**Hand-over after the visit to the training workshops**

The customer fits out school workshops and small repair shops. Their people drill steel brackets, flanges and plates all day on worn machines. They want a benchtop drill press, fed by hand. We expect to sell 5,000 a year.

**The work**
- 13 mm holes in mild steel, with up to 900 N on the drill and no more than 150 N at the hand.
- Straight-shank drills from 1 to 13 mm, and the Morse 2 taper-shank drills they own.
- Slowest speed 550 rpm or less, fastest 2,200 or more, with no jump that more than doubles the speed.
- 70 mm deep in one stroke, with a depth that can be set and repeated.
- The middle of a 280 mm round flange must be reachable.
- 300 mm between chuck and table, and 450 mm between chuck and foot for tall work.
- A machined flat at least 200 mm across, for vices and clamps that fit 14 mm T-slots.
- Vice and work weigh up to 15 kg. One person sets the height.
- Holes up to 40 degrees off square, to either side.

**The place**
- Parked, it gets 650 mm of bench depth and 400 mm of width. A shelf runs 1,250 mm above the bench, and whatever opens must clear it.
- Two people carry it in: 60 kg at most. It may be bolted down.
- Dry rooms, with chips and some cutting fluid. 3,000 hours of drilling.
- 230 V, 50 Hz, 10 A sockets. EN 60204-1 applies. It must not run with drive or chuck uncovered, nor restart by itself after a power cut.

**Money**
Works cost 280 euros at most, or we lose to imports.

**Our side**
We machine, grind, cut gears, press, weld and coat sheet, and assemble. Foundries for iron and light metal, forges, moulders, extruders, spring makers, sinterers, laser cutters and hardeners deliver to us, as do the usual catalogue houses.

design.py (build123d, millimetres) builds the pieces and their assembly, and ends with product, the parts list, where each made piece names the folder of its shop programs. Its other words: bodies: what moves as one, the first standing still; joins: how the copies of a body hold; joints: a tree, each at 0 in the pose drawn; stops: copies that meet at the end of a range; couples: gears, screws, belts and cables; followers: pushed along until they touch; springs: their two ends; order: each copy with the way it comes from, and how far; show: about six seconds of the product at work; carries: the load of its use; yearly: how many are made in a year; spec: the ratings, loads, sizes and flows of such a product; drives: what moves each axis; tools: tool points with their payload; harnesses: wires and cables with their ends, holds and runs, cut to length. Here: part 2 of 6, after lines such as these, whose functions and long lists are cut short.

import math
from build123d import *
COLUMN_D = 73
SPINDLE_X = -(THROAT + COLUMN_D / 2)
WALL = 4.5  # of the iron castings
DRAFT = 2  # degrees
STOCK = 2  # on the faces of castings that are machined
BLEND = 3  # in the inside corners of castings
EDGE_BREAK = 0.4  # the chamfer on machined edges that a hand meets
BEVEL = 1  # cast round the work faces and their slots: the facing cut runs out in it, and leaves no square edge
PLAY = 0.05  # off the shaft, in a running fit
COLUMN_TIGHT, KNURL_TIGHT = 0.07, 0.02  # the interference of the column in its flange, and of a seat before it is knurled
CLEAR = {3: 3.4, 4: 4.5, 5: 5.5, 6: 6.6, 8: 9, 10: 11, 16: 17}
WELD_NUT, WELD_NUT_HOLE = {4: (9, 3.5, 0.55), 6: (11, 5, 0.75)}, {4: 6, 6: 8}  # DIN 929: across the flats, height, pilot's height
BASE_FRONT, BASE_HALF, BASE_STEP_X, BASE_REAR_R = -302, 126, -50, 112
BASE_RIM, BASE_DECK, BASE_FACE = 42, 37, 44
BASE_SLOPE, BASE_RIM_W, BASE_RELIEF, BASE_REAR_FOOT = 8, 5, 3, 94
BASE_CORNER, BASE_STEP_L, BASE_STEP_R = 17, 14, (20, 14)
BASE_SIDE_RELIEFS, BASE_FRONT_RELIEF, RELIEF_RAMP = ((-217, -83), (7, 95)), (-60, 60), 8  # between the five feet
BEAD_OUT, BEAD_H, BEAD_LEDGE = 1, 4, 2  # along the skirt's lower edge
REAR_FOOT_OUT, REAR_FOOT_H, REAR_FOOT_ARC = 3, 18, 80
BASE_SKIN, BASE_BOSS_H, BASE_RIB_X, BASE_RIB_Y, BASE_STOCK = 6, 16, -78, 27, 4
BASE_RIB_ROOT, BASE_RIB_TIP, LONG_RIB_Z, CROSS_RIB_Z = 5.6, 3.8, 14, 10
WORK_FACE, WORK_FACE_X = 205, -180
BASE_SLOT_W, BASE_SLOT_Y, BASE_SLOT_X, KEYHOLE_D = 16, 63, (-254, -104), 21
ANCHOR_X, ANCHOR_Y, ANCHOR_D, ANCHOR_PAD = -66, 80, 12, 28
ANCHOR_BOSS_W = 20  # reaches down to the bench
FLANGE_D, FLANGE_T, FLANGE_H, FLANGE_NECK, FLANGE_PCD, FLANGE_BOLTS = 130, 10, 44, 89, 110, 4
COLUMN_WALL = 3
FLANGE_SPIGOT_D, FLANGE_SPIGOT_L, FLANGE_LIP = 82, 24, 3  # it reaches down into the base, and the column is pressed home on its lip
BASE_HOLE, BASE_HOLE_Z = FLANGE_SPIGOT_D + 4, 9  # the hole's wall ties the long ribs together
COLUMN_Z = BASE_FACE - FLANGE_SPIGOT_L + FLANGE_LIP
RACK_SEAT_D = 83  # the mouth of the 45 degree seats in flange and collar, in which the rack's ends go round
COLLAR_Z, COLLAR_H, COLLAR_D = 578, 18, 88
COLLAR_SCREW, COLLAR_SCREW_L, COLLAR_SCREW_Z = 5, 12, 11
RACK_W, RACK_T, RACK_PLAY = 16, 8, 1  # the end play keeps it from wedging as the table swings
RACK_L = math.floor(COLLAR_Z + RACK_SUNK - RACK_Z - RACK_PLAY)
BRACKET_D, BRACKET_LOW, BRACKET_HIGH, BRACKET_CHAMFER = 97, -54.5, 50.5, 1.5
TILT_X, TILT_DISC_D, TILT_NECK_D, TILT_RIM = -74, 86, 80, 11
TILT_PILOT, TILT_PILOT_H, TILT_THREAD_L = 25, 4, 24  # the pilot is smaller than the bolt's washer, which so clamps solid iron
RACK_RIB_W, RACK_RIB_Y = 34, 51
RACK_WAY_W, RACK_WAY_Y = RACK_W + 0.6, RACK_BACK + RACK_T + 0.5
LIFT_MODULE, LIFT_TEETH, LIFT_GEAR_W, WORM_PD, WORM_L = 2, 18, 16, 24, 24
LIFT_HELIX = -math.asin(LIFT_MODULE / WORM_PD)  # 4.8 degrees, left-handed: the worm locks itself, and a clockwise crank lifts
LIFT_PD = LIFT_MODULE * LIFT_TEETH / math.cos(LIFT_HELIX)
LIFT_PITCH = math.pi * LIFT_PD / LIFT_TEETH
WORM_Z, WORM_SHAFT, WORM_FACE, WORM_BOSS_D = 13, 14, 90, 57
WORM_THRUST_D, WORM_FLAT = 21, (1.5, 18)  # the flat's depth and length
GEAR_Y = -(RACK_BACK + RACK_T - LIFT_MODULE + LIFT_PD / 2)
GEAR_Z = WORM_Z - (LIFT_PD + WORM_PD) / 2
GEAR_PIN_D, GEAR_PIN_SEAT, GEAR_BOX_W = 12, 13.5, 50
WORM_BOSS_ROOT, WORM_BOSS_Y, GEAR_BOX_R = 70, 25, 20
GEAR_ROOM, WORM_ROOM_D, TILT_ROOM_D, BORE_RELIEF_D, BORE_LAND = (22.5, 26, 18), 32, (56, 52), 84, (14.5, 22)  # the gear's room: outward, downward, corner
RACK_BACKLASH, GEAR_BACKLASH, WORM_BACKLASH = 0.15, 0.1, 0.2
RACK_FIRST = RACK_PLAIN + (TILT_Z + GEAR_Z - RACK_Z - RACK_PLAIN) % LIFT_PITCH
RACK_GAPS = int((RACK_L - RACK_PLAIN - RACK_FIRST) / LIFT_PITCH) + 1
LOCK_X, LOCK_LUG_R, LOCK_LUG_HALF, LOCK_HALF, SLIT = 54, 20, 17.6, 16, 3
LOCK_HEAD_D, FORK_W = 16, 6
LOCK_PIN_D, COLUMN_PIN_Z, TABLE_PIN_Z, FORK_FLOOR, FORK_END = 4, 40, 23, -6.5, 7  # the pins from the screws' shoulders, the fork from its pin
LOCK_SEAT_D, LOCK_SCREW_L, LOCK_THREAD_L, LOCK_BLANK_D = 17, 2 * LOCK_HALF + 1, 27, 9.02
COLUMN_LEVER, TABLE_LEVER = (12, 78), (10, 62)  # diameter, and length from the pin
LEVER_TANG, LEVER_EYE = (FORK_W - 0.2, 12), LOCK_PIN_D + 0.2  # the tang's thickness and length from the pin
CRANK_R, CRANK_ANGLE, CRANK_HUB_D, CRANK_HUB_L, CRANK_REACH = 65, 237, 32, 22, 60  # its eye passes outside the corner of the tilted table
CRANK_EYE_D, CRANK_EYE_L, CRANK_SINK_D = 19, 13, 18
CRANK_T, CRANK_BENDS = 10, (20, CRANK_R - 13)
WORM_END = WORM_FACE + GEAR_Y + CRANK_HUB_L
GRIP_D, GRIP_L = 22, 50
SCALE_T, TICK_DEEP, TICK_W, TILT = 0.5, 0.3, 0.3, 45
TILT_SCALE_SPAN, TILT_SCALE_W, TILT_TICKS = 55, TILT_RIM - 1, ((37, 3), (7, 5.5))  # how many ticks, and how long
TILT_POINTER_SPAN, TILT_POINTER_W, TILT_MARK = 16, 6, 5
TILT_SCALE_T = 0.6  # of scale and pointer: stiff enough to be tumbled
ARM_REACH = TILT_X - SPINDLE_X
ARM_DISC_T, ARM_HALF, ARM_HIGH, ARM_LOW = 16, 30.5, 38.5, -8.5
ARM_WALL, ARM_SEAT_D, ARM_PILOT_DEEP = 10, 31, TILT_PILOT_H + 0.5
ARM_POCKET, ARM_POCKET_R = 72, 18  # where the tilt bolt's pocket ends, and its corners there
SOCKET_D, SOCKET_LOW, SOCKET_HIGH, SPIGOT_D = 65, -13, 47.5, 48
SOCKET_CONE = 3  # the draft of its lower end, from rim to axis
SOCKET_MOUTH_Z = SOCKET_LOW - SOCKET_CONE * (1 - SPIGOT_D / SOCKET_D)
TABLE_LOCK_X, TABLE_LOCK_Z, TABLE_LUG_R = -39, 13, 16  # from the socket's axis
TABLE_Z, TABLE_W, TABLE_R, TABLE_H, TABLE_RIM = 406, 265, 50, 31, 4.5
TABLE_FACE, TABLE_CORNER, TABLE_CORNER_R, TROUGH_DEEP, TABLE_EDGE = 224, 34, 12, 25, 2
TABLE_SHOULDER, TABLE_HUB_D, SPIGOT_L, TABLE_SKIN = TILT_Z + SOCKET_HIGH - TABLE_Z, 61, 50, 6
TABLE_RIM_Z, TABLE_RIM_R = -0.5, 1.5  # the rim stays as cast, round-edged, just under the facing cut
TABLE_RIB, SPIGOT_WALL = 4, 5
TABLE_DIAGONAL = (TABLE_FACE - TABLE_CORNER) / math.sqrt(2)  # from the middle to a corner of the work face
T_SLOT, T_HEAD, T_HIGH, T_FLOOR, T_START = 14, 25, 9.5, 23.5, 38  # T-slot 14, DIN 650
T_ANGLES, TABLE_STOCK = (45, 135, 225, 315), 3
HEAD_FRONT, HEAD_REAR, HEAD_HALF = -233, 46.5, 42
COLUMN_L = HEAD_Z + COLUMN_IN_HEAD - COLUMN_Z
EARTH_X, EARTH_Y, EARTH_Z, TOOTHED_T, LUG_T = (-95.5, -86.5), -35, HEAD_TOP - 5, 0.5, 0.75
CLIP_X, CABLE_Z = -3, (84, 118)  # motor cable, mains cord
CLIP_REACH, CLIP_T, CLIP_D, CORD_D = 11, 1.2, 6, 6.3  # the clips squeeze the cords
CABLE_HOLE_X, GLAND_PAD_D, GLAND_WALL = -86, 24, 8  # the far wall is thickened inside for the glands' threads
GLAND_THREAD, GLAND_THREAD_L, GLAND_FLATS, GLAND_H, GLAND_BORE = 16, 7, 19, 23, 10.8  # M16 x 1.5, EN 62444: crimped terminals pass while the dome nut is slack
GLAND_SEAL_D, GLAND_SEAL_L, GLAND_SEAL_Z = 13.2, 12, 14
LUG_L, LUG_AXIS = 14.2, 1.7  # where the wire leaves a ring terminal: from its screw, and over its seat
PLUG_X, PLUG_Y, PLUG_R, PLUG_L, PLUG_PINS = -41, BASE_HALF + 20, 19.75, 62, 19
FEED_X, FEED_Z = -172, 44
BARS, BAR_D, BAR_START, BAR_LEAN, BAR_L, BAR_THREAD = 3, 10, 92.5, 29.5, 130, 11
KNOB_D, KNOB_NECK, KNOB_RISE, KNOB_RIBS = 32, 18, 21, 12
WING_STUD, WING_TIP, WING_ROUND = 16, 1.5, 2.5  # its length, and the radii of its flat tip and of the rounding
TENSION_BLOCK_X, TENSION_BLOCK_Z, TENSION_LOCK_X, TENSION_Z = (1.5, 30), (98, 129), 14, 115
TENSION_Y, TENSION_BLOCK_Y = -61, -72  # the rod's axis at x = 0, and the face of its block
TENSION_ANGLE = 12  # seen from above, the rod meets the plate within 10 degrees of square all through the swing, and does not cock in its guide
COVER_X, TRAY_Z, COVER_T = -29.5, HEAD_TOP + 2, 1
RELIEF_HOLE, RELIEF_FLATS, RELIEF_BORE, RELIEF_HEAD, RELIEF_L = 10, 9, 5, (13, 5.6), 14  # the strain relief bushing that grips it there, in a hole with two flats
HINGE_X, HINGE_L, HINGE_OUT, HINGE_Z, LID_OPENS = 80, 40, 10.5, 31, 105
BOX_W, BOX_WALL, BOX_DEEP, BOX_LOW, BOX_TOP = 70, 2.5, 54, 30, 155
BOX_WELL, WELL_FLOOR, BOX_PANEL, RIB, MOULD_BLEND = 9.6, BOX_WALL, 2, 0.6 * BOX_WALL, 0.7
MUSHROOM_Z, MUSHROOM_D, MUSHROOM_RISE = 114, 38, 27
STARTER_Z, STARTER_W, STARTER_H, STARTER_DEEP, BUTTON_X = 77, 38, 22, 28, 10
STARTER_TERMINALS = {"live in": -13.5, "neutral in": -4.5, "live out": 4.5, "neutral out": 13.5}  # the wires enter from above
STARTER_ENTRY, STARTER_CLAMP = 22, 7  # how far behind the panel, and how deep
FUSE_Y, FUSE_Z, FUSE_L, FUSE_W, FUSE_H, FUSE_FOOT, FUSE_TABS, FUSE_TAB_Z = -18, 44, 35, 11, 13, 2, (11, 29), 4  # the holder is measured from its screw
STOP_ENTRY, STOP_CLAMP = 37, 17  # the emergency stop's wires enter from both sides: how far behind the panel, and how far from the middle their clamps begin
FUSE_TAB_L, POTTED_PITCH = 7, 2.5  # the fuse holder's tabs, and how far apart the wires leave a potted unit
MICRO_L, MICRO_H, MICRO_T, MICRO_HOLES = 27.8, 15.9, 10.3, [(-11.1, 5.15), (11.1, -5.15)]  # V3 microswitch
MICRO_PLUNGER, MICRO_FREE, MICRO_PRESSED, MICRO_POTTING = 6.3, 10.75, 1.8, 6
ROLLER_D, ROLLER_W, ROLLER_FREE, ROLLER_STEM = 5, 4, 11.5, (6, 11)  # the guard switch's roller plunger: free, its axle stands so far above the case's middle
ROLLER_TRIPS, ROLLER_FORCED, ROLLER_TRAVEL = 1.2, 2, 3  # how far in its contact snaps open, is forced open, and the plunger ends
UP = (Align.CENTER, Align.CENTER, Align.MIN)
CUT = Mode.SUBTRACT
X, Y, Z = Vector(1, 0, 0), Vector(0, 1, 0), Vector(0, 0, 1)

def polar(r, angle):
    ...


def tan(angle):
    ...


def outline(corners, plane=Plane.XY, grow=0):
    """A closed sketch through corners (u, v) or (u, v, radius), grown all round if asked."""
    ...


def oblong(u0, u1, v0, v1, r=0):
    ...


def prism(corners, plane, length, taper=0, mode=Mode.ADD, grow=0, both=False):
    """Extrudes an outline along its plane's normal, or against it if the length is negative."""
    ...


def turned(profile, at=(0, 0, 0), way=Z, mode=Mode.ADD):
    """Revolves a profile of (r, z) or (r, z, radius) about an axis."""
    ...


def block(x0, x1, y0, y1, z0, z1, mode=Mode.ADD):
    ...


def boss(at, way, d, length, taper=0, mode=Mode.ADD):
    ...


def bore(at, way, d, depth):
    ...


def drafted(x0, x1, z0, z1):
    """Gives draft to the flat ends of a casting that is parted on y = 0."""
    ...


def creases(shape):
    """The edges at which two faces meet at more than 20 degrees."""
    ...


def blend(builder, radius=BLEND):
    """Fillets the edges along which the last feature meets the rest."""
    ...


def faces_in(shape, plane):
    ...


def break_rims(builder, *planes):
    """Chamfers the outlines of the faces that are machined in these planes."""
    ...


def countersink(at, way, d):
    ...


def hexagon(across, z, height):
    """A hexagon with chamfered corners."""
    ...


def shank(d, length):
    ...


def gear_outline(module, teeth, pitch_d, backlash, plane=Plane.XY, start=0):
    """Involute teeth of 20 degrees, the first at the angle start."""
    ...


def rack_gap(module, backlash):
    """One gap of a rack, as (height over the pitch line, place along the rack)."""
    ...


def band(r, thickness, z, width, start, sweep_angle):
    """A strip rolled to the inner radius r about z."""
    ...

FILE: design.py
def make_cable_clip(d, screw):
    r = d / 2 + CLIP_T
    with BuildPart() as clip:
        boss((0, -5, r), Y, 2 * r, 10)
        prism([(0, -5), (CLIP_REACH + 5, -5, 4), (CLIP_REACH + 5, 5, 4), (0, 5)], Plane.XY, 2 * CLIP_T)
        bore((0, -5, r), Y, d, 10)
        bore((CLIP_REACH, 0, 0), Z, screw + 0.4, 2 * CLIP_T)
    return clip.part


def make_head_gland():
    r, dome = GLAND_THREAD / 2, 0.48 * GLAND_FLATS
    with BuildPart() as gland:
        shank(GLAND_THREAD, GLAND_THREAD_L)
        turned([(0, 0), (dome, 0), (dome, 2), (r, 2), (r, 8), (dome, 8), (dome, GLAND_H, 5), (0, GLAND_H)])
        for z, height in ((1, 4.5), (6.5, 8)):
            hexagon(GLAND_FLATS, z, height)
        bore((0, 0, GLAND_H), -Z, GLAND_BORE, GLAND_H + GLAND_THREAD_L)
        bore((0, 0, GLAND_SEAL_Z - GLAND_SEAL_L / 2), Z, GLAND_SEAL_D, GLAND_SEAL_L)
    return gland.part


def make_strain_relief():
    """Two halves, hinged at one side of the head, are shut round the lead; their nose snaps behind the tray's floor."""
    (head, height), r = RELIEF_HEAD, RELIEF_HOLE / 2
    with BuildPart() as bushing:
        turned([(0, height), (head / 2, height, 0.8), (head / 2, 0), (r, 0), (r, -COVER_T), (r + 0.5, -COVER_T), (r - 0.9, height - RELIEF_L), (0, height - RELIEF_L)])
        for side in (-1, 1):
            block(-head, head, side * RELIEF_FLATS / 2, side * head, -RELIEF_L, 0, CUT)
            block(-head, head, side * (RELIEF_FLATS / 2 + 1.2), side * head, 0, height, CUT)
        bore((0, 0, height), -Z, RELIEF_BORE, RELIEF_L)
        prism([(-head, -RELIEF_L), (head, -RELIEF_L), (head, 0), (0, 0), (0, height), (-head, height)], Plane.XZ, 0.15, mode=CUT, both=True)
    return bushing.part


def make_ring_terminal():
    with BuildPart() as terminal:
        boss((0, 0, 0), Z, 8, LUG_T)
        block(0, 7, -1.4, 1.4, 0, LUG_T)
        boss((LUG_L, 0, LUG_AXIS), -X, 3.3, 8)
        bore((LUG_L, 0, LUG_AXIS), -X, 1.8, 8)
        bore((0, 0, 0), Z, 4.3, LUG_T)
    return terminal.part


def make_wing_knob():
    with BuildPart() as knob:
        half = [(14.5, -3.5, 3), (14.5, 3.5, 3), (7, 3.8, 6), (0, 8.2, 6), (-7, 3.8, 6)]
        prism(half + [(-x, -y, r) for x, y, r in half], Plane.XY, 11.5)
        fillet(knob.edges().group_by(Axis.Z)[-1], 2)
        fillet(knob.edges().group_by(Axis.Z)[0], 1)
        add(make_wing_screw(), mode=CUT)
    return knob.part


def make_wing_screw():
    with BuildPart() as screw:
        turned([(0, 0), (WING_TIP + WING_ROUND, 0), (WING_TIP + WING_ROUND, -WING_STUD, WING_ROUND), (0, -WING_STUD)])
        prism([(-3, 0), (3, 0), (6, 7), (-6, 7)], Plane.XZ, 2, both=True)  # moulded into the knob
    return screw.part


def make_wave_washer(inside, outside, thickness, height):
    rise = (height - thickness) / 2
    wave = lambda r: Edge.make_spline([(*polar(r, a), rise + polar(rise, 3 * a)[0]) for a in range(0, 360, 10)], periodic=True)
    with BuildPart() as washer:
        extrude(Face.make_surface_from_curves(wave(inside / 2), wave(outside / 2)), thickness, dir=Z)
    return washer.part


def make_thumb_screw():
    """M4 x 10, DIN 464."""
    with BuildPart() as screw:
        turned([(0, 0), (4, 0), (4, 6, 0.5), (8, 6), (8, 9.5), (0, 9.5)])
        knurl(8, 6, 3.5, 46, 0.5)
        shank(4, 10)
    return screw.part


def make_weld_nut(d):
    across, height, pilot = WELD_NUT[d]
    with BuildPart() as nut:
        hexagon(across, 0, height)
        boss((0, 0, 0), -Z, WELD_NUT_HOLE[d] - 0.1, pilot)
        bore((0, 0, -pilot), Z, d, pilot + height)
    return nut.part


def make_toothed_washer():
    """M4, DIN 6797 A, as pressed flat."""
    with BuildPart() as washer:
        turned(oblong(2.15, 4, 0, TOOTHED_T))
        with PolarLocations(4, 8):
            Box(2, 1.2, TOOTHED_T, align=UP, mode=CUT)
    return washer.part


def make_ball_knob():
    with BuildPart() as knob:
        with Locations((0, 0, KNOB_RISE)):
            Sphere(KNOB_D / 2)
        turned([(0, 0), (KNOB_NECK / 2, 0, 1.2), (KNOB_NECK / 2, 10), (0, 10)])
        for k in range(KNOB_RIBS):  # a belt of grip ribs
            turned([(0, -5.5), (2, -5.5, 1.9), (2, 1.5, 1.9), (0, 1.5)], (*polar(KNOB_D / 2 - 1.2, 360 * (k + 0.5) / KNOB_RIBS), KNOB_RISE))
        bore((0, 0, 0), Z, 8, BAR_THREAD + 4)
    return knob.part


def make_grip():
    with BuildPart() as grip:
        turned([(0, 5), (7.5, 5), (8, 14, 30), (GRIP_D / 2, GRIP_L - 14, 60), (GRIP_D / 2 - 0.5, GRIP_L, 8), (0, GRIP_L)])
        bore((0, 0, 5), Z, 8.2, 42)
    return grip.part


def make_grip_spindle():
    with BuildPart() as spindle:
        hexagon(13, 0, 4.8)
        shank(8, 11)
        boss((0, 0, 0), Z, 8, 46.8)
    return spindle.part


def make_hinge_leaf(side):
    """A cranked leaf of a stop hinge along x: -1 for the tray, 1 for the lid. The heels meet when it is open."""
    heel, wall, third = polar(7, LID_OPENS / 2), -HINGE_OUT, HINGE_L / 6
    section = [(0, 0), heel, (wall + 1.2, 11.8), (wall + 1.2, 24), (wall, 24), (wall, 11), (2.3, 5.1), (-1, 0.7)]
    with BuildPart() as leaf:
        prism([(y, side * z) for y, z in section], Plane.YZ, HINGE_L / 2, both=True)
        boss((-HINGE_L / 2, 0, 0), X, 5.6, HINGE_L)
        if side < 0:
            bore((-third - 0.1, 0, 0), X, 6, 2 * third + 0.2)
            boss((-HINGE_L / 2, 0, 0), X, 3, HINGE_L)
        else:
            bore((third, 0, 0), X, 6, HINGE_L)
            bore((-third, 0, 0), -X, 6, HINGE_L)
            bore((-third, 0, 0), X, 3.1, HINGE_L)
    return leaf.part


def sealed_switch(guide_d, guide_deep):
    """Its two wires end in the potted base, and nothing live is bare."""
    with BuildPart() as switch:
        prism(oblong(-MICRO_L / 2, MICRO_L / 2, -MICRO_H / 2 - MICRO_POTTING, MICRO_H / 2, 1), Plane.XY, MICRO_T)
        for x, y in MICRO_HOLES:
            bore((x, y, 0), Z, 3.1, MICRO_T)
        bore((MICRO_PLUNGER, MICRO_H / 2, MICRO_T / 2), -Y, guide_d, guide_deep)
    return switch.part


def make_lid_switch():
    return sealed_switch(3.4, 5.4)


def make_lid_switch_plunger():
    with BuildPart() as plunger:
        turned([(0, 0), (1.6, 0, 1), (1.6, 6), (0, 6)], (MICRO_PLUNGER, MICRO_FREE, MICRO_T / 2), -Y)
    return plunger.part


def make_microswitch():
    d, length = ROLLER_STEM
    return sealed_switch(d + 2 * PLAY, MICRO_H / 2 - ROLLER_FREE + length + ROLLER_TRAVEL)


def make_microswitch_plunger():
    (d, length), axle = ROLLER_STEM, Vector(MICRO_PLUNGER, ROLLER_FREE, MICRO_T / 2)
    with BuildPart() as plunger:
        boss(axle, -Y, d, length)
        boss(axle - X * ROLLER_W / 2, X, ROLLER_D, ROLLER_W)
        boss(axle - X * d / 2, X, ROLLER_D - 2, d)
        boss(axle + Y * ROLLER_D, -Y, d, length + ROLLER_D, mode=Mode.INTERSECT)
    return plunger.part


def make_emergency_stop_body():
    with BuildPart() as body:
        turned([(0, -13), (11, -13), (11, 0), (14.5, 0), (14.5, 7, 1), (13.2, 7), (13.2, 1), (0, 1)])
        block(-1.5, 1.5, -12.7, -10, -2, 0)  # key against turning
    return body.part


def make_emergency_stop_head():
    r = MUSHROOM_D / 2
    with BuildPart() as head:
        turned([(0, 6), (13, 6), (13, MUSHROOM_RISE - 7, 1.5), (r, MUSHROOM_RISE - 6.5, 1), (r, MUSHROOM_RISE - 1.5, 2.5), (8, MUSHROOM_RISE), (0, MUSHROOM_RISE)])
    return head.part


def make_emergency_stop_contacts():
    with BuildPart() as contacts:
        prism(oblong(-14.5, 14.5, -14.5, 14.5, 2), Plane.XY.offset(-13), -6)
        block(-19, 19, -5, 5, -45, -19)
        for side in (-1, 1):  # screw terminals
            block(side * 13, side * 19, -2.25, 2.25, -STOP_ENTRY - 2.25, -STOP_ENTRY + 2.25, CUT)
            bore((side * 14, 0, -45), Z, 6.5, 1.5)
    return contacts.part


def make_starter():
    with BuildPart() as starter:
        prism(oblong(-STARTER_W / 2 - 3, STARTER_W / 2 + 3, -STARTER_H / 2 - 3, STARTER_H / 2 + 3, 3), Plane.XY, 2)
        prism(oblong(-STARTER_W / 2, STARTER_W / 2, -STARTER_H / 2, STARTER_H / 2, 1), Plane.XY, -STARTER_DEEP)
        for side in (-1, 1):
            prism(oblong(side * BUTTON_X - 7.2, side * BUTTON_X + 7.2, -7.2, 7.2, 2.2), Plane.XY.offset(2), -7, mode=CUT)
            prism([(side * STARTER_W / 2, -BOX_PANEL), (side * (STARTER_W / 2 + 0.8), -BOX_PANEL), (side * STARTER_W / 2, -9)], Plane.XZ, 5, both=True)  # snap catches
        for x in STARTER_TERMINALS.values():  # each wire's funnel, and the well of its screw
            bore((x, -STARTER_H / 2, -STARTER_ENTRY), Y, 4, STARTER_CLAMP)
            bore((x, STARTER_CLAMP - 2 - STARTER_H / 2, -STARTER_DEEP), Z, 5.5, 3)
    return starter.part


def make_starter_button():
    with BuildPart() as button:
        prism(oblong(-7, 7, -7, 7, 2), Plane.XY.offset(-2), 8.5)
        fillet(button.edges().group_by(Axis.Z)[-1], 1)
    return button.part


def make_fuse_holder():
    """Its cover carries a 5 x 20 fuse."""
    half = FUSE_W / 2
    with BuildPart() as holder:
        prism(oblong(-half, FUSE_L, -half, half, 1), Plane.XY, FUSE_FOOT)
        prism(oblong(half, FUSE_L, -half, half, 1), Plane.XY, FUSE_H)
        for x in FUSE_TABS:
            block(x - 2.4, x + 2.4, -half - FUSE_TAB_L, -half, FUSE_TAB_Z - 0.25, FUSE_TAB_Z + 0.25)
        bore((0, 0, 0), Z, CLEAR[4], FUSE_FOOT)
    return holder.part


def make_plug():
    """CEE 7/7, moulded on the cord."""
    with BuildPart() as plug:
        turned([(0, 0), (18.4, 0), (18.4, 17.5), (PLUG_R, 17.5), (PLUG_R, 21.5), (9, 38), (6.5, 38), (4.6, PLUG_L), (0, PLUG_L)])
        for side in (-1, 1):
            block(-4.5, 4.5, side * 16, side * 20, 0, 17.5, CUT)
            block(side * 16, side * 20, -2.7, 2.7, 0, 17.5, CUT)
    return plug.part


def make_plug_pin():
    with BuildPart() as pin:
        turned([(0, 0), (2.4, 0), (2.4, -19, 1.7), (0, -19)])
    return pin.part


# ======== Base and column

FLANGE_HOLES = [polar(FLANGE_PCD / 2, 360 * (k + 0.5) / FLANGE_BOLTS) for k in range(FLANGE_BOLTS)]


def base_plan():
    half = [(BASE_FRONT, -BASE_HALF, BASE_CORNER), (BASE_STEP_X - BASE_STEP_L / 2, -BASE_HALF, BASE_STEP_R[0]),
            (BASE_STEP_X + BASE_STEP_L / 2, -BASE_REAR_R, BASE_STEP_R[1]), (BASE_REAR_R, -BASE_REAR_R, BASE_REAR_R)]
    return half + [(x, -y, r) for x, y, r in reversed(half)]


def work_face(inset, r):
    half = WORK_FACE / 2 - inset
    return oblong(WORK_FACE_X - half, WORK_FACE_X + half, -half, half, r)


def base_reliefs(rise=0):
    """The gaps under the skirt, between its five feet."""
    ramp, low, high = RELIEF_RAMP / 2, rise - BASE_STOCK, rise + BASE_RELIEF
    gap = lambda a, b: [(a - ramp, low), (b + ramp, low), (b - ramp, high), (a + ramp, high)]
    with BuildPart() as reliefs:
        for ends in BASE_SIDE_RELIEFS:
            prism(gap(*ends), Plane.XZ, BASE_HALF + WALL, both=True)
        prism(gap(*BASE_FRONT_RELIEF), Plane.YZ.offset(BASE_FRONT), 2 * WALL, both=True)
    return reliefs.part


def base_bead():
    """It runs round the skirt's lower edge and steps up over each relief."""
    plan, sole, slope = base_plan(), Plane.XY.offset(BASE_RELIEF), 45
    ledge = lambda z, mode: prism(plan, Plane.XY.offset(z - BEAD_H), BEAD_H + BEAD_LEDGE, slope, mode, grow=BEAD_OUT + BEAD_H * tan(slope))
    with BuildPart() as over_feet:
        prism(plan, sole, BASE_RIM, grow=BEAD_OUT + 0.5)
        ledge(BEAD_H, CUT)
        add(base_reliefs(BEAD_H + BEAD_LEDGE + 1), mode=CUT)
    with BuildPart() as bead:
        prism(plan, sole, BASE_RIM, DRAFT, grow=BEAD_OUT)
        ledge(BASE_RELIEF + BEAD_H, Mode.INTERSECT)
        add(over_feet.part, mode=CUT)
    return bead.part


def base_pattern():
    """Parted where the feet meet the skirt."""
    plan, sole, deck, top = base_plan(), Plane.XY.offset(BASE_RELIEF), Plane.XY.offset(BASE_DECK - 1), BASE_FACE + BASE_STOCK
    skirt, root, pad, toe = BASE_RIM - BASE_RELIEF, WORK_FACE_X + WORK_FACE / 2 - 4, ANCHOR_PAD / 2, BASE_REAR_R + REAR_FOOT_OUT
    upright, seat = BASE_FACE - BEVEL - deck.origin.Z, FLANGE_D / 2 + 1.4
    with BuildPart() as anchor_pads:
        for y in (-ANCHOR_Y, ANCHOR_Y):
            prism([(root, y - pad), (ANCHOR_X + pad, y - pad, pad - 1), (ANCHOR_X + pad, y + pad, pad - 1), (root, y + pad)], deck, BASE_RIM - BASE_DECK + 1, 5)
        fillet(anchor_pads.edges().group_by(Axis.Z)[-1], 1.5)
    with BuildPart() as island:
        prism(work_face(0, BLEND), deck, top - BASE_DECK + 1, DRAFT)
        prism(work_face(0, 0), deck, top - BASE_DECK + 1, 45, Mode.INTERSECT, grow=upright * (1 - tan(DRAFT)))
        add(anchor_pads.part)
        fillet([edge for edge in island.edges(Select.NEW) if edge.center().Z > BASE_DECK], 2)
    with BuildPart() as rear_foot:
        section = [(BASE_REAR_R - 4, -BASE_STOCK), (toe - 0.2, -BASE_STOCK), (toe, BASE_RELIEF), (toe - 0.5, 8, 6), (BASE_REAR_R - 4, REAR_FOOT_H)]
        revolve(outline(section, Plane.XZ.rotated((0, 0, -REAR_FOOT_ARC / 2))), Axis.Z, REAR_FOOT_ARC)
        prism([(0, -BASE_REAR_FOOT), (2 * BASE_REAR_R, 0), (0, BASE_REAR_FOOT)], sole, REAR_FOOT_H, DRAFT, Mode.INTERSECT, both=True)
    with BuildPart() as casting:
        prism(plan, sole, skirt, BASE_SLOPE)
        prism(plan, Plane.XY.offset(BASE_RIM), BASE_DECK - BASE_RIM, 15, CUT, grow=-skirt * tan(BASE_SLOPE) - BASE_RIM_W)
        fillet(casting.edges().group_by(Axis.Z)[-1], 2)
        fillet(casting.edges().filter_by_position(Axis.Z, BASE_DECK - 0.1, BASE_DECK + 0.1), 2)
        add(island.part)
        blend(casting, 2)
        turned([(0, deck.origin.Z), (seat + upright * tan(5), deck.origin.Z), (seat, BASE_FACE - BEVEL), (seat - BEVEL - BASE_STOCK, top), (0, top)])
        blend(casting, 2)
        prism(plan, sole, -BASE_RELIEF - BASE_STOCK, DRAFT, grow=BEAD_OUT)
        add(base_bead())
        add(rear_foot.part)
        add(base_reliefs(), mode=CUT)
    return casting.part


def base_core(prints=0):
    """Forms the two keyhole slots, the hole under the column, and the underside with its ribs, the ring for the flange's bolts and the anchor bolts' bosses."""
    sole, ceiling, skin, top = Plane.XY.offset(BASE_RELIEF), BASE_DECK - WALL, BASE_FACE - BASE_SKIN, BASE_FACE + BASE_STOCK
    ring = BASE_FACE - BASE_BOSS_H
    throat = lambda d: [(0, ceiling), (d / 2 + 0.3, ceiling), (d / 2, BASE_FACE - BEVEL), (d / 2 + BEVEL + BASE_STOCK, top), (0, top)]
    root, tip, back, half = BASE_RIB_ROOT / 2, BASE_RIB_TIP / 2, BASE_RIB_X - 4, ANCHOR_BOSS_W / 2
    rib = lambda at, low: [(at - root, BASE_FACE), (at + root, BASE_FACE), (at + tip, low, 1.5), (at - tip, low, 1.5)]
    with BuildPart() as ribs:
        for y in (-BASE_RIB_Y, BASE_RIB_Y):
            prism(rib(y, LONG_RIB_Z), Plane.YZ.offset(BASE_FRONT), BASE_REAR_R - BASE_FRONT)
    with BuildPart() as core:
        prism(base_plan(), sole, ceiling - BASE_RELIEF, BASE_SLOPE, grow=-WALL)
        fillet(core.edges().group_by(Axis.Z)[-1], BLEND)
        prism(work_face(8, 10), Plane.XY.offset(ceiling), skin - ceiling, 50)
        boss((0, 0, ceiling), Z, FLANGE_PCD, BASE_FACE - ceiling)
        turned([(0, BASE_HOLE_Z), (BASE_HOLE / 2 + WALL, BASE_HOLE_Z, 1.5), (BASE_HOLE / 2 + WALL + 1, ring, 5), (FLANGE_D / 2 - 2, ring, BLEND), (FLANGE_D / 2 + 2, ceiling, BLEND),
                (FLANGE_D / 2 + 5, ceiling), (FLANGE_D / 2 + 5, top), (0, top)], mode=CUT)
        prism(rib(BASE_RIB_X, CROSS_RIB_Z), Plane.XZ.offset(-BASE_HALF), 2 * BASE_HALF, mode=CUT)
        blend(core, 2.5)
        add(ribs.part, mode=CUT)
        blend(core, 2)
        prism(base_plan(), sole, -BASE_RELIEF - BASE_STOCK - prints, DRAFT, grow=-WALL)
        boss(sole.origin, Z, BASE_HOLE, top - BASE_RELIEF)
        for y in (-ANCHOR_Y, ANCHOR_Y):
            prism([(back, y - half, 1.5), (ANCHOR_X + half, y - half, half - 1), (ANCHOR_X + half, y + half, half - 1), (back, y + half, 1.5)],
                  Plane.XY.offset(-BASE_STOCK), top, -DRAFT, CUT)
            fillet([edge for edge in core.edges(Select.NEW) if edge.center().Z > CROSS_RIB_Z + 3], 1.5)
        for y in (-BASE_SLOT_Y, BASE_SLOT_Y):
            flank = throat(BASE_SLOT_W)[1:-1]
            prism([(y + u, z) for u, z in flank] + [(y - u, z) for u, z in reversed(flank)], Plane.YZ.offset(BASE_SLOT_X[0]), BASE_SLOT_X[1] - BASE_SLOT_X[0])
            for x, d in zip(BASE_SLOT_X, (KEYHOLE_D, BASE_SLOT_W)):
                turned(throat(d), (x, y, 0))
    return core.part


def make_base():
    with BuildPart() as base:
        add(base_pattern())
        add(base_core(), mode=CUT)
        block(BASE_FRONT - 5, BASE_REAR_R + 5, -BASE_HALF - 5, BASE_HALF + 5, 0, BASE_FACE, Mode.INTERSECT)
        break_rims(base, Plane.XY)
        for y in (-ANCHOR_Y, ANCHOR_Y):
            bore((ANCHOR_X, y, BASE_FACE), -Z, ANCHOR_D, BASE_FACE)
        for x, y in FLANGE_HOLES:
            bore((x, y, BASE_FACE), -Z, 8, BASE_BOSS_H + 1)
    return base.part


def make_column_flange():
    r, neck, rim, seat = (COLUMN_D - PLAY - COLUMN_TIGHT) / 2, FLANGE_NECK / 2, FLANGE_D / 2, RACK_SEAT_D / 2
    spigot, lip, end, floor = FLANGE_SPIGOT_D / 2, COLUMN_D / 2 - COLUMN_WALL, -FLANGE_SPIGOT_L, COLUMN_Z - BASE_FACE
    with BuildPart() as flange:
        turned([(r, floor, 0.5), (lip, floor), (lip, end + EDGE_BREAK), (lip + EDGE_BREAK, end), (spigot - 1, end), (spigot, end + 1), (spigot, 0, 1), (rim - 0.5, 0), (rim, 0.5),
                (rim, FLANGE_T, 1.5), (neck, FLANGE_T, 2), (neck, FLANGE_H, 1), (seat, FLANGE_H), (r, FLANGE_H - seat + r)])
        with Locations(*FLANGE_HOLES):
            Cylinder(CLEAR[8] / 2, FLANGE_T, align=UP, mode=CUT)
    return flange.part


def make_column():
    r, inside = (COLUMN_D - PLAY) / 2, COLUMN_D / 2 - COLUMN_WALL
    with BuildPart() as column:
        turned([(inside, 0), (r - 0.4, 0), (r, 1.5), (r, COLUMN_L - 1.5), (r - 0.4, COLUMN_L), (inside, COLUMN_L)])
    return column.part


def make_rack():
    """Its back lies on y = 0 and its teeth point to -y, slanted to suit the helical gear. The bevelled ends keep it against the column."""
    with BuildPart() as gap:
        prism(rack_gap(LIFT_MODULE, RACK_BACKLASH), Plane((0, LIFT_MODULE - RACK_T, 0), -Y, (math.cos(LIFT_HELIX), 0, math.sin(LIFT_HELIX))), RACK_W, both=True)
    with BuildPart() as rack:
        prism([(0, 0), (-RACK_T, RACK_T), (-RACK_T, RACK_L - RACK_T), (0, RACK_L)], Plane.YZ, RACK_W / 2, both=True)
        with Locations(*[(0, 0, RACK_FIRST + k * LIFT_PITCH) for k in range(RACK_GAPS)]):
            add(gap.part, mode=CUT)
    return rack.part

def make_rack_collar():
    r, outside, seat = COLUMN_D / 2, COLLAR_D / 2, RACK_SEAT_D / 2
    with BuildPart() as collar:
        turned([(seat, 0), (outside, 0, 0.8), (outside, COLLAR_H, 0.8), (r + 0.4, COLLAR_H), (r, COLLAR_H - 0.4), (r, seat - r)])
        bore((0, 0, COLLAR_SCREW_Z), X, COLLAR_SCREW, outside)
    return collar.part


# ======== Table and its lift

def clamp_lug(x, z, r, root):
    """A round-nosed lug that reaches from x = root round the screw at x, z; it is slit after casting."""
    nose = x + math.copysign(r, x - root)
    with BuildPart() as lug:
        prism([(root, z - r), (nose, z - r, r), (nose, z + r, r), (root, z + r)], Plane.XZ, LOCK_LUG_HALF, DRAFT, both=True)
        ends = lug.edges().group_by(Axis.Y)[0] + lug.edges().group_by(Axis.Y)[-1]
        fillet([edge for edge in ends if abs(edge.center().X - root) > 1], 2)
    return lug.part


def break_slit(builder, axis_x, r):
    """Chamfers both edges of a clamp's slit, along the sleeve of radius r and round the lug."""
    flanks = [face for side in (-1, 1) for face in faces_in(builder.part, Plane.XZ.offset(side * SLIT / 2))]
    chamfer([edge for face in flanks for edge in face.outer_wire().edges() if abs(edge.center().X - axis_x) > r - 0.1], EDGE_BREAK)


def clamp_holes(x, z, way):
    """Spot face, clearance hole and thread of a lock screw that goes in along way."""
    at = Vector(x, 0, z)
    bore(at - way * LOCK_HALF, -way, LOCK_SEAT_D, 40)
    bore(at, -way, CLEAR[10], LOCK_HALF)
    bore(at, way, 10, LOCK_LUG_HALF + 1)


def table_bracket_pattern():
    """Parted on y = 0."""
    r, low, high = BRACKET_D / 2, BRACKET_LOW - STOCK - 1, BRACKET_HIGH + STOCK + 1
    rim, face, nose = -TILT_X - TILT_RIM, STOCK + 1 - TILT_X, WORM_FACE + STOCK
    with BuildPart() as worm_box:
        prism(oblong(-GEAR_BOX_W / 2 - 1.5, GEAR_BOX_W / 2 + 1.5, BRACKET_LOW - 5, WORM_Z), Plane.XZ, WORM_FACE, 1.2)
        prism([(-WORM_BOSS_Y, BRACKET_LOW + 2), (2 - WORM_FACE, BRACKET_LOW + 5, GEAR_BOX_R), (2 - WORM_FACE, high), (-WORM_BOSS_Y, high)], Plane.YZ, GEAR_BOX_W, mode=Mode.INTERSECT, both=True)
        fillet([edge for edge in worm_box.edges() if abs(edge.center().X) > 20 and edge.center().Y < -30 and edge.center().Z < 0], 4)
        turned([(0, WORM_BOSS_Y), (WORM_BOSS_ROOT / 2, WORM_BOSS_Y), (WORM_BOSS_D / 2, nose, 4), (0, nose)], (0, 0, WORM_Z), -Y)
        blend(worm_box)
    with BuildPart() as pilot:
        turned([(0, face - 2), (TILT_PILOT, face - 2), (TILT_PILOT / 2 + STOCK, face + 0.5, 2), (TILT_PILOT / 2 + STOCK, face + 10), (0, face + 10)], way=-X)
        drafted(-face - TILT_PILOT_H, 0, low, high)
    with BuildSketch() as sleeve:
        with Locations(Rot(0, 0, 90)):
            Circle(r)
        Polygon(*oblong(-RACK_RIB_W / 2, RACK_RIB_W / 2, -RACK_RIB_Y, 0), align=None)
        fillet([corner for corner in sleeve.vertices() if corner.Y < 0], BLEND)
    with BuildPart() as casting:
        extrude(sleeve.sketch, 5 - low, both=True)
        add(worm_box.part)
        blend(casting, 2.5)
        turned([(0, 0), (TILT_NECK_D / 2, 0), (TILT_NECK_D / 2, rim - 1, BLEND), (TILT_DISC_D / 2, rim), (TILT_DISC_D / 2, face + 1), (0, face + 1)], way=-X)
        blend(casting)
        add(clamp_lug(LOCK_X, 0, LOCK_LUG_R, 35))
        blend(casting)
        drafted(-face, 100, low, high)
        add(pilot.part)
    return casting.part


def table_bracket_core(prints=0):
    """The bore with its relief, the hollow of the tilt boss, and the rooms of gear and worm."""
    r, low, high, thrust = COLUMN_D / 2 - STOCK, BRACKET_LOW, BRACKET_HIGH, WORM_L / 2 - GEAR_Y
    reach, relief, room, (land, ramp), (out, down, corner) = STOCK + 2 + prints, BORE_RELIEF_D / 2, WORM_ROOM_D / 2, BORE_LAND, GEAR_ROOM
    with BuildPart() as core:
        prism([(0, GEAR_Z - down), (GEAR_Y - out, GEAR_Z - down, corner), (GEAR_Y - out, WORM_Z - WORM_PD / 2 - LIFT_MODULE, 2 * BLEND), (0, WORM_Z)], Plane.YZ, LIFT_GEAR_W / 2 + 0.8, DRAFT, both=True)
        fillet([edge for edge in creases(core.part) if edge.center().Y < -1], 2)
        turned([(0, low - reach), (r, low - reach), (r, low + land), (relief, low + ramp, 5), (relief, high - ramp, 5), (r, high - land), (r, high + reach), (0, high + reach)])
        deep = TILT_PILOT_H - TILT_X - TILT_THREAD_L
        turned([(0, 0), (TILT_ROOM_D[0] / 2, 0), (TILT_ROOM_D[1] / 2, deep, 2 * BLEND), (0, deep)], way=-X)
        turned([(0, 0), (room, 0), (room, thrust + 2, 2), (WORM_THRUST_D / 2 + 0.3, thrust + 2, 2), (WORM_THRUST_D / 2 - 0.3, thrust - 1.5), (0, thrust - 1.5)], (0, 0, WORM_Z), -Y)
    return core.part


def make_table_bracket():
    low, high, pilot = BRACKET_LOW, BRACKET_HIGH, (TILT_PILOT - PLAY) / 2
    with BuildPart() as bracket:
        add(table_bracket_pattern())
        add(table_bracket_core(), mode=CUT)
        # both ends, the column's bore and the rack's way
        for z, way in ((low, Z), (high, -Z)):
            bore((0, 0, z), -way, 120, 5)
            boss((0, 0, z), way, COLUMN_D + 2 * BRACKET_CHAMFER, BRACKET_CHAMFER + 0.2, 45, CUT)
        bore((0, 0, low), Z, COLUMN_D, high - low)
        block(-RACK_WAY_W / 2, RACK_WAY_W / 2, -RACK_WAY_Y, 0, low, high, CUT)
        # tilt face, pilot and the bolt's thread
        turned([(0, TILT_PILOT_H), (pilot - 0.5, TILT_PILOT_H), (pilot, TILT_PILOT_H - 0.5), (pilot, 0), (50, 0), (50, 10), (0, 10)], (TILT_X, 0, 0), -X, CUT)
        bore((TILT_X - TILT_PILOT_H, 0, 0), X, 16, TILT_THREAD_L)
        # the worm's bearing with its two thrust faces, and the gear's pin
        bore((0, -WORM_FACE, WORM_Z), -Y, WORM_BOSS_D + 4, STOCK)
        bore((0, GEAR_Y - WORM_L / 2, WORM_Z), Y, WORM_THRUST_D + 1, 2)
        bore((0, 0, WORM_Z), -Y, WORM_SHAFT, WORM_FACE)
        bore((-GEAR_BOX_W, GEAR_Y, GEAR_Z), X, GEAR_PIN_D, 2 * GEAR_BOX_W)
        break_rims(bracket, Plane.XY.offset(low), Plane.XY.offset(high), Plane.YZ.offset(TILT_X), Plane.XZ.offset(WORM_FACE))
        # the clamp
        block(30, LOCK_X + LOCK_LUG_R + 1, -SLIT / 2, SLIT / 2, low, high, CUT)
        break_slit(bracket, 0, BRACKET_D / 2)
        clamp_holes(LOCK_X, 0, -Y)
    return bracket.part


def worm_blank():
    tip, root, r = WORM_PD / 2 + LIFT_MODULE, WORM_PD / 2 - 1.25 * LIFT_MODULE, (WORM_SHAFT - PLAY) / 2
    return [(0, -WORM_L / 2), (root - 0.5, -WORM_L / 2), (tip, 2 - WORM_L / 2), (tip, WORM_L / 2 - 2), (WORM_THRUST_D / 2, WORM_L / 2),
            (r, WORM_L / 2), (r, WORM_END - 1), (r - 1, WORM_END), (0, WORM_END)]


def make_worm():
    """Left-handed, one start; the middle of the thread lies on z = 0 and the shaft runs up z."""
    r = (WORM_SHAFT - PLAY) / 2
    with BuildPart() as groove:
        with BuildLine() as path:
            Helix(LIFT_PITCH, LIFT_PITCH, WORM_PD / 2, lefthand=True)
        sweep(outline([(WORM_PD / 2 + h, z) for h, z in rack_gap(LIFT_MODULE, WORM_BACKLASH)], Plane.XZ), path.line, is_frenet=True)
    with BuildPart() as worm:
        turned(worm_blank())
        for k in range(-3, 2):
            with Locations(Location((0, 0, (k + 0.25) * LIFT_PITCH), (0, 0, 90))):
                add(groove.part, mode=CUT)
        block(-r, r, r - WORM_FLAT[0], r, WORM_END - WORM_FLAT[1], WORM_END, CUT)  # flat for the crank's screw
    return worm.part


def make_lift_gear():
    twist = math.degrees(LIFT_GEAR_W * math.tan(LIFT_HELIX) / (LIFT_PD / 2))
    with BuildPart() as gear:
        teeth = gear_outline(LIFT_MODULE, LIFT_TEETH, LIFT_PD, GEAR_BACKLASH, Plane.XY.offset(-LIFT_GEAR_W / 2), -twist / 2)
        add(Solid.extrude_linear_with_rotation(teeth.face(), (0, 0, -LIFT_GEAR_W / 2), (0, 0, LIFT_GEAR_W), twist))
        bore((0, 0, -LIFT_GEAR_W), Z, GEAR_PIN_D, 2 * LIFT_GEAR_W)
    return gear.part


def make_gear_pin():
    """The thicker end is knurled, and bites into the bracket."""
    run, seat, half = (GEAR_PIN_D - PLAY) / 2, (GEAR_PIN_D + KNURL_TIGHT) / 2, GEAR_BOX_W / 2
    with BuildPart() as pin:
        turned([(0, -half), (run - 0.5, -half), (run, 1 - half), (run, half - GEAR_PIN_SEAT - 0.5), (seat, half - GEAR_PIN_SEAT), (seat, half - 0.5), (seat - 0.5, half), (0, half)])
    return pin.part


def crank_pattern():
    """Parted on y = 0."""
    r, eye, (near, far) = CRANK_HUB_D / 2, CRANK_EYE_D / 2, CRANK_BENDS
    low, high = (z - 1 - CRANK_T for z in (CRANK_HUB_L, CRANK_REACH))
    with BuildPart() as arm:
        side = [(0, low), (near + 2, low, CRANK_T), (far + 2, high, 4), (CRANK_R, high),
                (CRANK_R, high + CRANK_T), (far - 2, high + CRANK_T, CRANK_T), (near - 2, low + CRANK_T, BLEND), (0, low + CRANK_T)]
        prism(side, Plane.XZ, r, DRAFT, both=True)
        prism([(0, 0.5 - r), (CRANK_R, 0.5 - eye), (CRANK_R, eye - 0.5), (0, r - 0.5)], Plane.XY, CRANK_REACH, mode=Mode.INTERSECT)
    with BuildPart() as casting:
        turned([(0, -5), (r, -5), (r, CRANK_HUB_L - 0.3, 2), (0, CRANK_HUB_L + 0.5)])
        add(arm.part)
        fillet([edge for edge in casting.edges(Select.NEW) if edge.center().Z < low + 1], BLEND)
        turned([(0, -0.4), (eye, 0.2, 1), (eye, CRANK_EYE_L + 5), (0, CRANK_EYE_L + 5)], (CRANK_R, 0, CRANK_REACH - CRANK_EYE_L))
        drafted(-50, 100, -STOCK, CRANK_REACH + STOCK)
    return casting.part


def make_crank():
    """The hub stands on z = 0; the arm is cranked outward along +x."""
    with BuildPart() as crank:
        add(crank_pattern())
        block(-50, 100, -50, 50, 0, CRANK_REACH, Mode.INTERSECT)
        bore((0, 0, 0), Z, WORM_SHAFT, CRANK_HUB_L + 1)
        countersink((0, 0, CRANK_HUB_L), -Z, CRANK_SINK_D)
        bore((CRANK_R, 0, CRANK_REACH), -Z, 8, CRANK_EYE_L + 1)
        bore((0, 0, CRANK_HUB_L / 2), (*polar(1, -CRANK_ANGLE), 0), 6, CRANK_HUB_D / 2 + 1)
    return crank.part


def lock_screw_profile(pin, threaded=True):
    """Before the thread is rolled, the whole shank has the blank's diameter."""
    head, blank, end = LOCK_HEAD_D / 2, LOCK_BLANK_D / 2, LOCK_THREAD_L - LOCK_SCREW_L
    shank = [(5, 1 - LOCK_SCREW_L), (5, end), (blank, end)] if threaded else [(blank, blank - 4 - LOCK_SCREW_L)]
    return [(0, -LOCK_SCREW_L), (4, -LOCK_SCREW_L), *shank, (blank, 0, 0.6), (head, 0, 0.5), (head, pin + FORK_END, 3), (0, pin + FORK_END)]


def lock_screw(pin):
    """An M10 clamp screw with a forked head; the shoulder lies on z = 0."""
    r = LOCK_HEAD_D / 2
    with BuildPart() as screw:
        turned(lock_screw_profile(pin))
        block(-r, r, -FORK_W / 2, FORK_W / 2, pin + FORK_FLOOR, pin + FORK_END, CUT)
        bore((0, -r, pin), Y, LOCK_PIN_D, LOCK_HEAD_D)
    return screw.part


def make_column_lock_screw():
    return lock_screw(COLUMN_PIN_Z)


def make_table_lock_screw():
    return lock_screw(TABLE_PIN_Z)


def lock_lever(d, length):
    """Its tang swings on the pin in the screw's fork; the pin lies along y."""
    r, (thick, shoulder) = d / 2, LEVER_TANG
    with BuildPart() as lever:
        turned([(0, -r), (r, -r, r), (r, length - 1), (r - 1, length), (0, length)])
        for side in (-1, 1):
            prism([(side * thick / 2, -r), (side * thick / 2, shoulder, 1), (side * d, shoulder), (side * d, -r)], Plane.YZ, d, mode=CUT, both=True)
        bore((0, -r, 0), Y, LEVER_EYE, d)
    return lever.part


def make_column_lock_lever():
    return lock_lever(*COLUMN_LEVER)


def make_table_lock_lever():
    return lock_lever(*TABLE_LEVER)


def table_arm_pattern():
    """Parted on y = 0."""
    x, r, top = -ARM_REACH, SOCKET_D / 2, SOCKET_HIGH + STOCK + 0.5
    with BuildPart() as socket:
        revolve(outline([(x, SOCKET_LOW - SOCKET_CONE), (x - r, SOCKET_LOW, 1.2), (x - r, top + 1), (x, top + 1)], Plane.XZ), Axis((x, 0, 0), Z))
        add(clamp_lug(x + TABLE_LOCK_X, TABLE_LOCK_Z, TABLE_LUG_R, x - 15))
        blend(socket)
    with BuildPart() as casting:
        prism([(-ARM_HALF, ARM_LOW, 8), (0, ARM_LOW - 1, 50), (ARM_HALF, ARM_LOW, 8), (ARM_HALF, ARM_HIGH, ARM_HALF), (-ARM_HALF, ARM_HIGH, ARM_HALF)], Plane.YZ.offset(-5), 5 - ARM_REACH)
        turned([(0, -5), (TILT_DISC_D / 2, -5), (TILT_DISC_D / 2, ARM_DISC_T - 2, 1.2), (0, ARM_DISC_T)], way=-X)
        blend(casting, 2.5)
        add(socket.part)
        blend(casting, 2)
        boss((2 - ARM_DISC_T, 0, 0), -X, ARM_SEAT_D + 3, 5)  # the core shapes it
        drafted(-250, STOCK + 1, -60, top)
    return casting.part


def table_arm_core():
    """A pocket underneath, where a spanner reaches the tilt bolt, with the seat of its washer. Beyond it the beam is closed against twisting."""
    inner, low, back = ARM_HALF - ARM_WALL, -TILT_DISC_D / 2 - 5, 2.5 - ARM_DISC_T
    with BuildPart() as core:
        prism([(-inner, low), (inner, low), (inner, ARM_HIGH - ARM_WALL, inner), (-inner, ARM_HIGH - ARM_WALL, inner)], Plane.YZ.offset(back), -ARM_POCKET - back)
        fillet([edge for edge in core.edges().group_by(Axis.X)[0] if edge.center().Z > low + 1], ARM_POCKET_R)
        fillet([edge for edge in creases(core.part) if edge.center().Z > low + 1], BLEND)
        turned([(0, 0), (ARM_SEAT_D / 2 + 3, 0), (ARM_SEAT_D / 2 + 1, 0, 2), (ARM_SEAT_D / 2 - 1, 4), (0, 4)], (back, 0, 0), -X, CUT)
    return core.part


def make_table_arm():
    """Origin in the middle of the tilt face."""
    x = -ARM_REACH
    with BuildPart() as arm:
        add(table_arm_pattern())
        add(table_arm_core(), mode=CUT)
        block(-250, 0, -50, 50, -50, SOCKET_HIGH, Mode.INTERSECT)
        break_rims(arm, Plane.YZ, Plane.XY.offset(SOCKET_HIGH))
        # the table's socket and its clamp
        bore((x, 0, SOCKET_HIGH), -Z, SPIGOT_D, SOCKET_HIGH - SOCKET_LOW + 4)
        countersink((x, 0, SOCKET_HIGH), -Z, SPIGOT_D + 2)
        countersink((x, 0, SOCKET_MOUTH_Z), Z, SPIGOT_D + 2 * EDGE_BREAK)
        block(x + TABLE_LOCK_X - TABLE_LUG_R - 1, x, -SLIT / 2, SLIT / 2, SOCKET_LOW - 2, SOCKET_HIGH, CUT)
        break_slit(arm, x, SOCKET_D / 2)
        clamp_holes(x + TABLE_LOCK_X, TABLE_LOCK_Z, Y)
        # the tilt pilot's seat, the bolt's hole and the seat of its washer
        bore((0, 0, 0), -X, TILT_PILOT, ARM_PILOT_DEEP)
        bore((0, 0, 0), -X, CLEAR[16], ARM_DISC_T + 2)
        bore((-ARM_DISC_T, 0, 0), -X, ARM_SEAT_D + 2, 2)
    return arm.part


def table_pattern():
    """Parted at the rim's lower edge."""
    w, f, c, slope = TABLE_W / 2, TABLE_FACE / 2, TABLE_FACE / 2 - TABLE_CORNER, 1.5
    plan, under, high = oblong(-w, w, -w, w, TABLE_R), Plane.XY.offset(-TABLE_H), TABLE_H + TABLE_STOCK
    face = [(x, y, TABLE_CORNER_R) for x, y in ((c, -f), (f, -c), (f, c), (c, f), (-c, f), (-f, c), (-f, -c), (-c, -f))]
    hub, spigot, shoulder, end = TABLE_HUB_D / 2, SPIGOT_D / 2 + STOCK, TABLE_SHOULDER - STOCK, TABLE_SHOULDER - SPIGOT_L - STOCK
    with BuildPart() as island:
        prism(face, under, high, slope, grow=TABLE_H * tan(slope))
        chamfer(island.edges().group_by(Axis.Z)[-1], TABLE_STOCK + BEVEL)
    with BuildPart() as trough:
        prism(plan, Plane.XY.offset(TABLE_STOCK), -TROUGH_DEEP - TABLE_STOCK, slope, grow=-TABLE_RIM - TABLE_H * tan(slope))
        prism(plan, Plane.XY.offset(TABLE_RIM_Z), TABLE_STOCK - TABLE_RIM_Z)
        add(island.part, mode=CUT)
        fillet(trough.edges().group_by(Axis.Z)[0], 2)
    with BuildPart() as casting:
        prism(plan, under, high, slope)
        fillet(casting.edges().group_by(Axis.Z)[0], TABLE_EDGE)
        prism(plan, under, TABLE_H - TROUGH_DEEP - WALL, 30, CUT, grow=-6)
        turned([(0, -20), (hub + 0.6, -20), (hub, shoulder, 1), (spigot + 1.2, shoulder, 2), (spigot, end, 1), (0, end)])
        blend(casting)
        add(trough.part, mode=CUT)
        fillet(faces_in(casting.part, Plane.XY.offset(TABLE_RIM_Z))[0].edges(), TABLE_RIM_R)
        turned([(0, end), (SPIGOT_D / 2 - SPIGOT_WALL, end), (SPIGOT_D / 2 - SPIGOT_WALL - 2, -TROUGH_DEEP - WALL, 8), (0, -TROUGH_DEEP - WALL)], mode=CUT)
    return casting.part


def table_core():
    """Eight pockets underneath, between the slots' channels and four ribs."""
    rib, channel, side, corner = TABLE_RIB / 2, (T_HEAD / 2 + TABLE_RIB) * math.sqrt(2), TABLE_FACE / 2 - TABLE_RIB, (TABLE_DIAGONAL - TABLE_RIB) * math.sqrt(2)
    with BuildPart() as pair:
        plan = [(rib + channel, rib, 7.5), (side, rib, 5), (side, corner - side, 5), ((corner + channel) / 2, (corner - channel) / 2, 3.5)]
        prism(plan, Plane.XY.offset(-TABLE_H), TABLE_H - TABLE_SKIN, DRAFT)
        fillet(pair.edges().group_by(Axis.Z)[-1], 2)
        mirror(about=Plane.XZ)
    with BuildPart() as core:
        with PolarLocations(0, len(T_ANGLES)):
            add(pair.part)
    return core.part


def table_slot_core(angle):
    floor = Plane.XY.offset(-T_FLOOR).rotated((0, 0, angle))
    plan = lambda r: [(T_START - r, -r, r), (TABLE_DIAGONAL + 3, -r), (TABLE_DIAGONAL + 3, r), (T_START - r, r, r)]
    with BuildPart() as core:
        prism(plan(T_HEAD / 2), floor, T_HIGH)
        fillet([edge for edge in core.edges().filter_by(Plane.XY) if abs(edge.length - T_HEAD) > 0.1], 2)
        prism(plan(T_SLOT / 2), floor, T_FLOOR - BEVEL)
        prism(plan(T_SLOT / 2), floor.offset(T_FLOOR + TABLE_STOCK), -TABLE_STOCK - BEVEL, 45, grow=TABLE_STOCK + BEVEL)
    return core.part


def make_table():
    """Origin in the middle of the work face."""
    spigot, end = (SPIGOT_D - PLAY) / 2, TABLE_SHOULDER - SPIGOT_L
    with BuildPart() as table:
        add(table_pattern())
        add(table_core(), mode=CUT)
        block(-TABLE_W, TABLE_W, -TABLE_W, TABLE_W, end, 0, Mode.INTERSECT)
        turned([(spigot - 1, end), (spigot, end + 2), (spigot, TABLE_SHOULDER, 0.8), (TABLE_HUB_D, TABLE_SHOULDER), (TABLE_HUB_D, end)], mode=CUT)
        for angle in T_ANGLES:
            add(table_slot_core(angle), mode=CUT)
    return table.part


def make_tilt_scale():
    """Rolled about z, with its zero toward +x."""
    r = TILT_DISC_D / 2
    with BuildPart() as scale:
        band(r, TILT_SCALE_T, 0, TILT_SCALE_W, -TILT_SCALE_SPAN, 2 * TILT_SCALE_SPAN)
        for count, length in TILT_TICKS:
            with PolarLocations(r + TILT_SCALE_T, count, -TILT, 2 * TILT, endpoint=True):
                Box(2 * TICK_DEEP, TICK_W, length, align=UP, mode=CUT)
    return scale.part


def make_tilt_pointer():
    r = TILT_DISC_D / 2
    with BuildPart() as pointer:
        band(r, TILT_SCALE_T, 0, TILT_POINTER_W, -TILT_POINTER_SPAN, 2 * TILT_POINTER_SPAN)
        block(r + TILT_SCALE_T - TICK_DEEP, r + 1, -TICK_W / 2, TICK_W / 2, 0, TILT_MARK, CUT)
    return pointer.part


# ======== Head, quill and spindle

HEAD_FEED, HEAD_SPINDLE = Vector(FEED_X, 0, FEED_Z), Vector(SPINDLE_X, 0, 0)
HEAD_TENSION = Plane((0, TENSION_Y, TENSION_Z), X.rotate(Axis.Z, TENSION_ANGLE), Z)
BOX_MOUTH = oblong(-BOX_W / 2, BOX_W / 2, BOX_LOW, BOX_TOP, 5)
GLAND_HOLES = [(CABLE_HOLE_X, HEAD_HALF, z) for z in CABLE_Z]
